We need an insulated three-phase fork busbar that feeds three manual motor starters from one supply. Panel builders now loop six wires for this, which is slow and easy to get wrong. It's always three starters, so nobody has to cut it. The supply enters at any one starter, and in the worst case the whole current goes on to the far one. With the power off, the fitter pushes the bar down into the open terminals by hand, say 100 N, and tightens the screws. Once it's on, no finger may reach live metal.

The starters are 45 mm wide and stand side by side. Each has three terminals 14 mm apart, centred on it. A terminal chamber is 9 mm wide and 13 mm deep from the starter's top face, open at the front, with an M4 clamp screw 8.5 mm down. The top faces carry ribs 3 mm high: 1.8 mm wide midway between terminals, 5.5 mm wide where two starters meet. Screwdrivers and the wiring duct leave 2.5 mm in front of the forks' mid-plane and 12 mm behind it. Stay within 22 mm above the starters and the 135 mm row, because another bar may sit alongside. Keep it under 70 g, because most of what it costs is what it weighs.

It runs at 690 V and 65 A, 6 kV impulse, IEC 60947-1, pollution degree 3, in cabinets up to 60 °C. The feeder's breaker limits a fault to about 10 kA peak. We'll sell 100,000 a year as a cheap accessory. We're a moulding and stamping shop: our moulds open straight, with no side movements, and our dies make one piece a stroke.

**Design reasoning**

**What the brief comes down to**

Nine forks must lie in one plane, with every third one joined. IEC 60947-1 asks for 5.5 mm of air between phases at 6 kV. At 690 V and pollution degree 3 it asks for 8 mm of creepage in the best class of resin, and any gap under 1.5 mm counts as bridged. 

The load cases are:
- 100 N of hand push
- 65 A from one end starter to the other
- a 10 kA fault peak

**Decisions**

1. **Three upright spines, one behind another.** Stacking them in one plane above the forks fails at once: three spines 8.3 mm high make 24.9 mm of copper, and only 22 mm is free above the starters. Side by side in depth they fit at a pitch of 3.9 mm, in a box 13 mm deep. The forks then sit near the front of the box, so the legs have to bring the current forward.

2. **Spine section of 10 mm².** Each spine is 8.3 x 1.2 mm, which gives 65 / 9.96 = 6.5 A/mm². A cautious 3.5 A/mm² would need 18.6 mm². That adds 3 x 96.2 x 8.6 mm³, or 22 g of copper, and takes the bar past 70 g. I keep the smaller section for now, because the path is short and I count on the terminals to draw heat from it, but whether the bar stays cool enough is open.

3. **Forks 8 mm wide.** At 14 mm pitch they leave 6.0 mm of air. Forks of 8.5 mm would fit the chamber but leave exactly 5.5 mm, with nothing for play. The slot is 4.3 mm wide and 7 mm deep, to straddle an M4 screw. The neck above is 5 mm wide.

4. **Each phase is one piece of half-hard copper ETP.** Separate forks would add nine joints, each a source of heat. The front comb (L1) needs only a 0.5 mm joggle. The middle and rear combs (L2, L3) have square cranks that run 4.4 and 8.3 mm back from the forks. The cranks pass 8.2 mm beneath the other spines. The legs are 6.2 mm wide. Above the trough floor that leaves 8.25 mm diagonally to the next phase's leg; legs of 8 mm would leave about 6.6 mm. Lower down, the housing's walls stand between them.

5. **A trough and a lid, not moulding over the copper.** Overmoulding would mean loading three combs for every shot and holding them 2.7 mm apart against the melt, with pins that leave holes down to the copper. A trough and a lid both open straight. Snap hooks would need undercuts or windows, and windows open a path to the copper, so the lid is welded.

6. **Insulation that doesn't rely on the weld.** The seam lies only 0.3 mm below the spines' top edges. A skirt on the lid therefore runs 9.6 mm down inside the wall, past the spines' lower edges. Any path from copper out through the seam has to go round it, which takes more than 10 mm.

7. **Barriers, with the middle spine held clear of them.** Two unbroken barriers hang from the lid to 0.6 mm above the trough floor, or 1.6 mm at two short reliefs in the front one. The outer spines run in 1.3 mm channels against them. The middle comb's legs hang below the barrier tips. If they touched the barriers, the path from an outer spine would be about 5.2 mm down plus 0.8 mm across, or 6 mm. So the middle spine stands 1.6 mm clear, and small braces hold it.

8. **Braces 11.25 mm apart.** Between thin conductors 3.9 mm apart, 10 kA gives 2 x 10⁻⁷ x 10⁸ / 0.0039 = 5.1 N/mm, or 58 N on a brace. Over its contact face of about 3.6 mm² that is 16 MPa, which is low for glass-filled nylon. That covers crushing only: the outer spines also bend the skirt and the outer walls outward, and I haven't worked that out.

9. **Blocks, notches and tongues.** Nine blocks sit on the starters. The notches between them are 3.8 mm deep, 2.2 mm wide between terminals and 6.2 mm between starters, so they clear the ribs. They also lengthen the surface path between neighbouring exit slots from 5.5 to about 12 mm. A tongue in front of each neck reaches 2.3 mm into the open chamber, to keep fingers off.

10. **Push and pull go through the copper.** The lid presses on the spines' top edges. When the housing is pulled, its pocket floors lift the two cranked combs and four saddles lift the front spine, after 0.2 mm of play. The weld carries none of that pull.

**Making it**

- **Housing and lid:** injection moulded in PA6-GF30 V0, CTI 600. A poorer tracking class can need 10 mm of creepage, which this box doesn't have. Both have 0.5° of draft and no undercuts. The housing's core shuts off through the exit slots. The outer walls are 0.9 mm.
- **Combs:** progressive dies from 1.2 mm coil, one piece a stroke, 300,000 strokes a year in all. The inner bend radius is 1 mm, and the middle comb keeps a flat of one thickness between its bends. Only the legs are bent, so the spines stay flat in the strip.
- **Weld:** ultrasonic shear joint. A band on the lid, 1.2 mm deep and 0.3 mm a side larger than the housing's mouth, melts into the wall until the lid seats on the rim.
- **Bought parts:** none.

**Putting it together**

1. Lay the lid in a nest, open side up.
2. Push in L1, then L2, then L3. The order is forced, because each later comb's legs cross the spines already in place. Stops with crush ridges locate the ends of each spine.
3. Lower the housing over the forks. Its exit slots are 8.5 x 1.5 mm, so a whole fork passes.
4. Turn the set over and weld it.
5. Check continuity, flash test between phases, and gauge the forks.

**Check against the brief**

| Target | Verdict |
|---|---|
| Three starters, every third fork joined | Met |
| Supply enters at any one starter | Not shown. The forks fill the terminals and the blocks cover them from above, so the supply wires' way in and their room under the clamps must be settled with the buyer |
| Chambers 9 mm wide, 13 mm deep; M4 screw | To be tested. Forks 8 mm and tongues 8.5 mm wide enter the chambers, with tips at most 12.7 mm down, but the slots leave only 0.15 mm a side on the screws, over nine terminals |
| Ribs on the starters | Met in depth, 3.8 mm. In width the narrow notches leave 0.2 mm a side, so the fit over three starters is to be tested |
| 2.5 mm in front, 12 mm behind | Met: 2.1 and 10.9 mm |
| 22 mm above the starters | Met: 19.8 mm |
| 135 mm row | Met: 131.5 mm |
| Under 70 g | Met: under 60 g, of which about 39 g is copper |
| 100 N push | To be tested. Shared evenly, a rear leg sees 100 / 9 x 8.3 = 92 N·mm, or 104 MPa in the prongs, but a push over one starter loads only three forks. That makes 277 N·mm, or 312 MPa, past the yield of half-hard copper. Unless the slots and channels prove to take that moment, the rear legs need more support |
| 65 A at 60 °C | To be tested. The spines lose about 2.5 W (0.2 mΩ each, warm, at 65 A); I estimate 5.2 W in all, end to end. The temperatures this gives in copper, terminals and nylon must be worked out first; if they're too high, the copper needs more section |
| 6 kV impulse | Clearance met: 6.0 mm between forks, 5.9 mm with play; impulse to be tested |
| 690 V, pollution degree 3 | Met against 8 mm: about 9.3 mm at the ends of play |
| 10 kA peak | To be tested, after a bending sum for the skirt and outer walls |
| No finger on live metal | Not met when a starter is out for repair and the other two run on: three forks then hang bare at 690 V, so the bar can't be released without a cover for them, which isn't drawn yet. Still to be worked out are how it grips the forks, since it hangs from them and mustn't drop off, how it keeps 8 mm of creepage between them, and how it can be moulded without side movements. With every fork in a terminal, to be tested |
| 100,000 a year, straight moulds, one piece a stroke | Met |
| Cheap | Not costed |

**Weak spots**

- A customer who applies a 10 mm creepage rule at 690 V would reject the bar.
- The prongs run at 65 / 4.44 = 14.6 A/mm² and depend on the clamp to cool them. I can't accept this one until their temperature is known.
- A push from front or back on the lid, above roughly 75 N, may bend the forks or necks. That figure is an estimate to be tested.
- With one comb a stroke, only about a third of the copper strip ends up in the product. The rest is sold back.
- A damaged bar is replaced whole.

design.py (build123d, millimetres) builds the pieces and their assembly, and ends with product, the parts list, where each made piece names the folder of its shop programs. Its other words: joins: how the copies of a body hold; order: each copy with the way it comes from, and how far; stands: false if it is held, hung or bolted down; mounted: what a wall, door or bench holds; part_of: the larger machine; carries: the load of its use; yearly: how many are made in a year; spec: the ratings, loads, sizes and flows of such a product; tools: tool points with their payload.

FILE: design.py
"""Three-phase fork busbar for three motor protectors, 690 V, 65 A."""
from math import radians, tan

from build123d import *


LENGTH, DEPTH, HEIGHT = 131.5, 13, 32.3
GROUPS, GROUP_PITCH, PITCH = 3, 45, 14  # starters 45 wide, with screw terminals to IEC 60947-4-1

# Conductors; all heights count from the fork tips
STRIP = 1.2
FORK_W, NECK_W = 8, 5  # 6 of air between phases; 6 kV needs 5.5
FORK_Y = -4.4
SLOT_W, SLOT_DEPTH = 4.3, 7  # straddles the starter's M3.5 or M4 terminal screw
SHOULDER_Z, NECK_Z, SHOULDER_R = 7.2, 9, 1.5
CUT_R = 0.8
LEG_W, LEG_Z = 6.2, 13.2  # over 8 from the next phase's leg
SPINE_H, SPINE_TOP = 8.3, 31.3  # 10 mm2
SPINE_PITCH = 3.9
CRANK_Z, BEND_R = 12.6, 1  # legs cross on the pocket floors, 10 of creepage under the front spine
JOGGLE = 15  # degrees, in the legs of the front spine

# Housing
DRAFT = 0.5
RIM_Z, BOX_Z, BLOCK_Z, TONGUE_Z = 31, 16.3, 12.5, 10.2
GROUP_W, NOTCH_W = 38.8, 2.2
TONGUE_W, TONGUE_TAPER, TONGUE_R = 8.5, 5, 1
CORNER_R, NOTCH_R, EDGE_R, RIM_R = 0.7, 0.3, 0.5, 0.2
WALL, INSIDE_R = 0.9, 0.4
PLAY, LONG_PLAY = 0.15, 0.25  # a side; more along the bar, where shrinkage adds up
LEAD_IN = 0.3
FUNNEL_W, SLOT_LAND = 0.7, 0.4
RIB = 0.9

# Lid
LID_INSET, LID_R, LID_EDGE_R = 0.3, 1, 0.9
SHEAR, WELD_H, WELD_LEAD = 0.3, 1.2, 30  # ultrasonic shear joint: interference, depth, angle of its lead
SKIRT_Z, SKIRT_PLAY = 21.4, 0.05  # 10 of creepage from copper to the outside of the seam
CHANNEL_W, BRACE_SLOT = 1.3, 1.25  # at their roots
BARRIER_T, BARRIER_Z = 1.05, 17.8
RELIEF_W, RELIEF_Z = 4, 18.8
BRACES, BRACE_PITCH, BRACE_Z = 9, GROUP_PITCH / 4, 26.5
CRUSH, END_PLAY = 0.4, 0.05  # ridge on each spine stop, and the play left at its crest

SPINE_L, SPINE_Z = (GROUPS - 1) * GROUP_PITCH + LEG_W, SPINE_TOP - SPINE_H
FLOOR_Z, POCKET_Z = BOX_Z + WALL, BLOCK_Z + WALL
LIFT = CRANK_Z + BEND_R - POCKET_Z  # upright play of a conductor, so that the lid seats on the rim
PHASES = (-1, 0, 1)  # L1, L2, L3: left to right, and front to back
GROUP_X = [(i - (GROUPS - 1) / 2) * GROUP_PITCH for i in range(GROUPS)]
FORK_X = [x + phase * PITCH for x in GROUP_X for phase in PHASES]


def lean(z):
    """How far the draft has brought a wall in at height z."""
    return (RIM_Z - z) * tan(radians(DRAFT))


def tapered(width, top, bottom, angle=DRAFT):
    """Corners of an outline that narrows from its top downward."""
    low = width / 2 - (top - bottom) * tan(radians(angle))
    return [(-low, bottom), (low, bottom), (width / 2, top), (-width / 2, top)]


def downward(z):
    """The level plane at height z, facing down."""
    return Plane((0, 0, z), x_dir=(1, 0, 0), z_dir=(0, 0, -1))


def at_height(corners, *heights):
    """The corners of an upright sketch that lie at these heights."""
    return [v for v in corners if any(abs(v.Y - z) < 0.01 for z in heights)]


def make_housing():
    inner, mouth = DEPTH / 2 - WALL, FLOOR_Z + WALL
    slot_front, slot_back = FORK_Y - STRIP / 2 - PLAY, FORK_Y + STRIP / 2 + PLAY
    with BuildPart() as housing:
        # Box with a block and a tongue for each terminal
        with BuildSketch(Plane.XZ) as front:
            Polygon(*tapered(LENGTH, RIM_Z, BOX_Z), align=None)
            with GridLocations(GROUP_PITCH, 0, GROUPS, 1):
                Polygon(*tapered(GROUP_W, BOX_Z, BLOCK_Z), align=None)
                with GridLocations(PITCH, 0, 2, 1):
                    Polygon(*tapered(NOTCH_W, BOX_Z, BLOCK_Z, -DRAFT), align=None, mode=Mode.SUBTRACT)
            left, *roots, right = ShapeList(at_height(front.vertices(), BOX_Z)).sort_by(Axis.X)
            fillet(roots, NOTCH_R)
            fillet([left, right, *at_height(front.vertices(), BLOCK_Z)], CORNER_R)
            with Locations([(x, 0) for x in FORK_X]):
                Polygon(*tapered(TONGUE_W, BLOCK_Z, TONGUE_Z, TONGUE_TAPER), align=None)
            fillet(at_height(front.vertices(), TONGUE_Z), TONGUE_R)
        extrude(amount=DEPTH, both=True)
        # Only the front wall runs on into the tongues
        with BuildSketch(Plane.YZ):
            Polygon((lean(TONGUE_Z) - DEPTH / 2, TONGUE_Z), (slot_front - PLAY / 2, TONGUE_Z), (slot_front, BLOCK_Z),
                    (DEPTH / 2 - lean(BLOCK_Z), BLOCK_Z), (DEPTH / 2, RIM_Z), (-DEPTH / 2, RIM_Z), align=None)
        extrude(amount=LENGTH, both=True, mode=Mode.INTERSECT)
        long_faces = housing.faces().sort_by(SortBy.AREA)[-2:]
        fillet([e for e in long_faces.edges() if e.center().Z < RIM_Z - EDGE_R], EDGE_R)
        fillet(housing.edges().group_by(Axis.Z)[-1], RIM_R)

        # Trough with a chamfered mouth, and a pocket for each leg
        with BuildSketch(downward(RIM_Z)):
            RectangleRounded(LENGTH - 2 * WALL, 2 * inner, INSIDE_R)
        extrude(amount=RIM_Z - FLOOR_Z, taper=DRAFT, mode=Mode.SUBTRACT)
        fillet(housing.edges(Select.LAST).group_by(Axis.Z)[0], INSIDE_R / 2)
        chamfer(housing.faces().sort_by(Axis.Z)[-1].inner_wires().edges(), LEAD_IN)
        with BuildSketch(downward(mouth)):
            with GridLocations(GROUP_PITCH, 0, GROUPS, 1):
                Rectangle(GROUP_W - 2 * WALL, 2 * (inner - lean(mouth)))
                with GridLocations(PITCH, 0, 2, 1):
                    Rectangle(NOTCH_W + 2 * WALL, DEPTH, mode=Mode.SUBTRACT)
        extrude(amount=mouth - POCKET_Z, taper=DRAFT, mode=Mode.SUBTRACT)

        # Exit slots with a funnel, wide enough to pass a fork
        throat = BLOCK_Z + SLOT_LAND
        with BuildSketch(*[Plane.YZ.offset(x) for x in FORK_X]):
            Polygon((slot_front, BLOCK_Z), (slot_back, BLOCK_Z), (slot_back, throat), (slot_back + FUNNEL_W, POCKET_Z),
                    (lean(POCKET_Z) - inner, POCKET_Z), (slot_front, throat), align=None)
        extrude(amount=FORK_W / 2 + LONG_PLAY, both=True, mode=Mode.SUBTRACT)

        # Four saddles, stepped for the skirt, carry the front spine; the pocket floors carry the other combs
        saddles = [x + PITCH / 2 for x in GROUP_X[:-1]] + [x - PITCH / 2 for x in GROUP_X[1:]]
        back = STRIP / 2 - SPINE_PITCH
        for across, top in ((back + inner, SKIRT_Z - LEAD_IN), (STRIP, SPINE_Z - LIFT)):
            with BuildSketch(Plane.XY.offset(FLOOR_Z)):
                with Locations([(x - PITCH, back - across / 2) for x in saddles]):
                    Rectangle(RIB, across)
            extrude(amount=top - FLOOR_Z, taper=DRAFT)
    return housing.part


def make_lid():
    """Its origin lies in the face that seats on the rim."""
    bore_l, bore_w = LENGTH - 2 * WALL, DEPTH - 2 * WALL
    skirt_l, skirt_w = bore_l - 2 * LONG_PLAY, bore_w - 2 * SKIRT_PLAY
    skirt_t = (skirt_w - CHANNEL_W) / 2 - SPINE_PITCH
    barrier_y = SPINE_PITCH - (CHANNEL_W + BARRIER_T) / 2
    ceiling = downward(SPINE_TOP - RIM_Z)
    with BuildPart() as lid:
        with BuildSketch(Plane.XY):
            RectangleRounded(LENGTH - 2 * LID_INSET, DEPTH - 2 * LID_INSET, LID_R)
        extrude(amount=HEIGHT - RIM_Z, taper=DRAFT)
        fillet(lid.edges().group_by(Axis.Z)[-1], LID_EDGE_R)
        # Weld band, whose lead centres the lid in the mouth
        with BuildSketch(downward(0)):
            RectangleRounded(bore_l + 2 * SHEAR, bore_w + 2 * SHEAR, INSIDE_R + SHEAR)
        extrude(amount=WELD_H, taper=DRAFT)
        extrude(lid.faces().sort_by(Axis.Z)[0], amount=(SHEAR + LONG_PLAY) / tan(radians(WELD_LEAD)), taper=WELD_LEAD)
        # Skirt all round, between the copper and the seam
        with BuildSketch(downward(0)):
            RectangleRounded(skirt_l, skirt_w, INSIDE_R)
        extrude(amount=RIM_Z - SKIRT_Z, taper=DRAFT)
        with BuildSketch(ceiling):
            Rectangle(skirt_l - 2 * skirt_t, skirt_w - 2 * skirt_t)
        extrude(amount=SPINE_TOP - SKIRT_Z, taper=-DRAFT, mode=Mode.SUBTRACT)
        chamfer(lid.faces().sort_by(Axis.Z)[0].inner_wires().edges(), LEAD_IN)
        # Two unbroken barriers between the phases, bevelled toward the outer channels
        with BuildSketch(ceiling):
            with GridLocations(0, 2 * barrier_y, 1, 2):
                Rectangle(skirt_l - skirt_t / 2, BARRIER_T)
        extrude(amount=SPINE_TOP - BARRIER_Z, taper=DRAFT)
        roots = lid.edges(Select.LAST).filter_by(Axis.X).group_by(Axis.Z)[-1]
        fillet([e for e in roots if abs(e.center().Y) < barrier_y], INSIDE_R)
        tips = lid.edges().group_by(Axis.Z)[0].sort_by(Axis.Y)
        chamfer([tips[0], tips[-1]], LEAD_IN)
        # The front barrier stays 1.5 clear of the pocket walls that stand close to the rear comb's legs
        with BuildSketch(Plane.XZ):
            with Locations([(x + GROUP_W / 2 - WALL, -RIM_Z) for x in GROUP_X[:-1]]):
                Polygon(*tapered(RELIEF_W, RELIEF_Z, BARRIER_Z, -DRAFT), align=None)
        extrude(amount=DEPTH, mode=Mode.SUBTRACT)
        # Braces hold the middle spine over 1.5 clear of the barriers; those at its legs run deeper
        for pitch, count, z in ((BRACE_PITCH, BRACES, BRACE_Z), (GROUP_PITCH, GROUPS, SKIRT_Z)):
            with BuildSketch(ceiling):
                with GridLocations(pitch, 0, count, 1):
                    Rectangle(RIB, 2 * barrier_y)
                Rectangle(LENGTH, BRACE_SLOT, mode=Mode.SUBTRACT)
            extrude(amount=SPINE_TOP - z, taper=DRAFT)
            tips = lid.edges(Select.LAST).group_by(Axis.Z)[0]
            chamfer([e for e in tips if abs(e.center().Y) < STRIP], 2 * LEAD_IN)
        # A stop across the channel at each end of a spine, with a ridge that the copper can crush
        with BuildSketch(ceiling):
            for phase in PHASES:
                across = SPINE_PITCH - barrier_y if phase else barrier_y
                with Locations((phase * PITCH, -phase * SPINE_PITCH)), PolarLocations(SPINE_L / 2 + END_PLAY, 2):
                    Polygon((0, 0), (CRUSH, -CRUSH), (CRUSH, -across), (CRUSH + STRIP, -across),
                            (CRUSH + STRIP, across), (CRUSH, across), (CRUSH, CRUSH), align=None)
        extrude(amount=SPINE_TOP - BRACE_Z, taper=DRAFT)
    return lid.part


def leg_edge():
    """One side of a leg from tip to spine: half width, height and radius of each corner."""
    return [(FORK_W / 2, 0, CUT_R), (FORK_W / 2, SHOULDER_Z, SHOULDER_R), (NECK_W / 2, NECK_Z, SHOULDER_R),
            (NECK_W / 2, BLOCK_Z, CUT_R), (LEG_W / 2, LEG_Z, CUT_R), (LEG_W / 2, SPINE_Z, CUT_R)]


def crank(phase):
    """How far a phase's spine lies behind its forks, and the angle of the two bends between them."""
    return phase * SPINE_PITCH - FORK_Y, JOGGLE if phase < 0 else 90


def conductor(phase):
    """A comb with its forks in the XZ plane."""
    offset, angle = crank(phase)
    radius = BEND_R + STRIP / 2
    knee = CRANK_Z + radius * tan(radians(angle / 2))
    side = [(x, z) for x, z, _ in leg_edge()]
    with BuildPart() as comb:
        with BuildSketch(Plane.XZ) as outline:
            with Locations((0, SPINE_Z + SPINE_H / 2)):
                Rectangle(SPINE_L, SPINE_H)
            with GridLocations(GROUP_PITCH, 0, GROUPS, 1):
                Polygon(*side, *[(-x, z) for x, z in reversed(side)], align=None)
                SlotOverall(2 * SLOT_DEPTH, SLOT_W, rotation=90, mode=Mode.SUBTRACT)
            fillet(at_height(outline.vertices(), SHOULDER_Z, NECK_Z), SHOULDER_R)
            fillet(at_height(outline.vertices(), 0, BLOCK_Z, LEG_Z, SPINE_Z, SPINE_TOP), CUT_R)
        extrude(amount=DEPTH, both=True)
        # Two bends bring each leg forward into the row of forks
        with BuildSketch(Plane.YZ):
            with BuildLine():
                FilletPolyline((0, -STRIP), (0, knee), (offset, knee + offset * tan(radians(90 - angle))), (offset, HEIGHT),
                               radius=radius)
            trace(line_width=STRIP)
        extrude(amount=SPINE_L, both=True, mode=Mode.INTERSECT)
    return comb.part


def make_conductor_l1():
    return conductor(-1)


def make_conductor_l2():
    return conductor(0)


def make_conductor_l3():
    return conductor(1)


if __name__ == "__main__":
    assembly = Compound(children=[
        Location((0, 0, 0)) * make_housing(),  # Housing-1
        Location((-PITCH, FORK_Y, 0)) * make_conductor_l1(),  # Conductor L1-1
        Location((0, FORK_Y, 0)) * make_conductor_l2(),  # Conductor L2-1
        Location((PITCH, FORK_Y, 0)) * make_conductor_l3(),  # Conductor L3-1
        Location((0, 0, RIM_Z)) * make_lid(),  # Lid-1
    ])

RESIN = {"material": "PA6-GF30 V0", "finish": "#d4d5d2 plastic"}  # halogen-free, CTI 600
COPPER = {"material": "copper ETP", "finish": "copper"}  # half-hard, bare
CONDUCTORS = ["Conductor L1-1", "Conductor L2-1", "Conductor L3-1"]
product = {
    "name": "Three-phase busbar for three motor protectors",
    "yearly": 100000,
    "pieces": {
        "Housing": {"folder": "housing", **RESIN},
        "Lid": {"folder": "lid", **RESIN},
        "Conductor L1": {"folder": "conductor_l1", **COPPER},
        "Conductor L2": {"folder": "conductor_l2", **COPPER},
        "Conductor L3": {"folder": "conductor_l3", **COPPER},
    },
    # Ultrasonic shear joint: the lid's band, drawn as moulded, melts into the wall until the lid seats on the rim
    "joins": [["Lid-1", "Housing-1", "weld"]],
    # Built upside down: the lid's channels hold the combs upright, and the housing goes over their forks
    "order": [{"put": ["Lid-1"]},
              *[{"put": [copy], "from": [0, 0, -1], "travel": HEIGHT} for copy in [*CONDUCTORS, "Housing-1"]]],
    "stands": False,
    "mounted": CONDUCTORS,  # the starters' terminals clamp the forks
    "part_of": "row of three manual motor starters",
    "carries": [{"on": ["Lid-1"], "newtons": 100}],  # pushed home by hand
    "spec": {
        "size": [LENGTH, DEPTH, HEIGHT], "grams": 55,
        "volts": 690, "amps": 65, "hz": 50, "bil_kv": 6, "cooling": "AN",
        "watts_lost": 5.2,  # at most: warm, 65 A from end fork to end fork; 1.6 when it feeds three like starters
        "ip": 20,  # only with every fork in a terminal or under a cover
        "ka": 100,  # conditional: behind a device that limits the peak to about 10 kA
        # Motor starter forks, 8 wide at 14, and not the modular breakers' 12 at 17.8
        "mates": [[copy, "comb fork", [x, FORK_Y, BLOCK_Z], [0, 0, -1]] for copy, x in zip(CONDUCTORS * GROUPS, FORK_X)],
        # The starters' nine terminal screws release it
        "swap": {"pull": [0, 0, 1], "grip": "Housing-1", "live": False, "tools": True},
    },
}
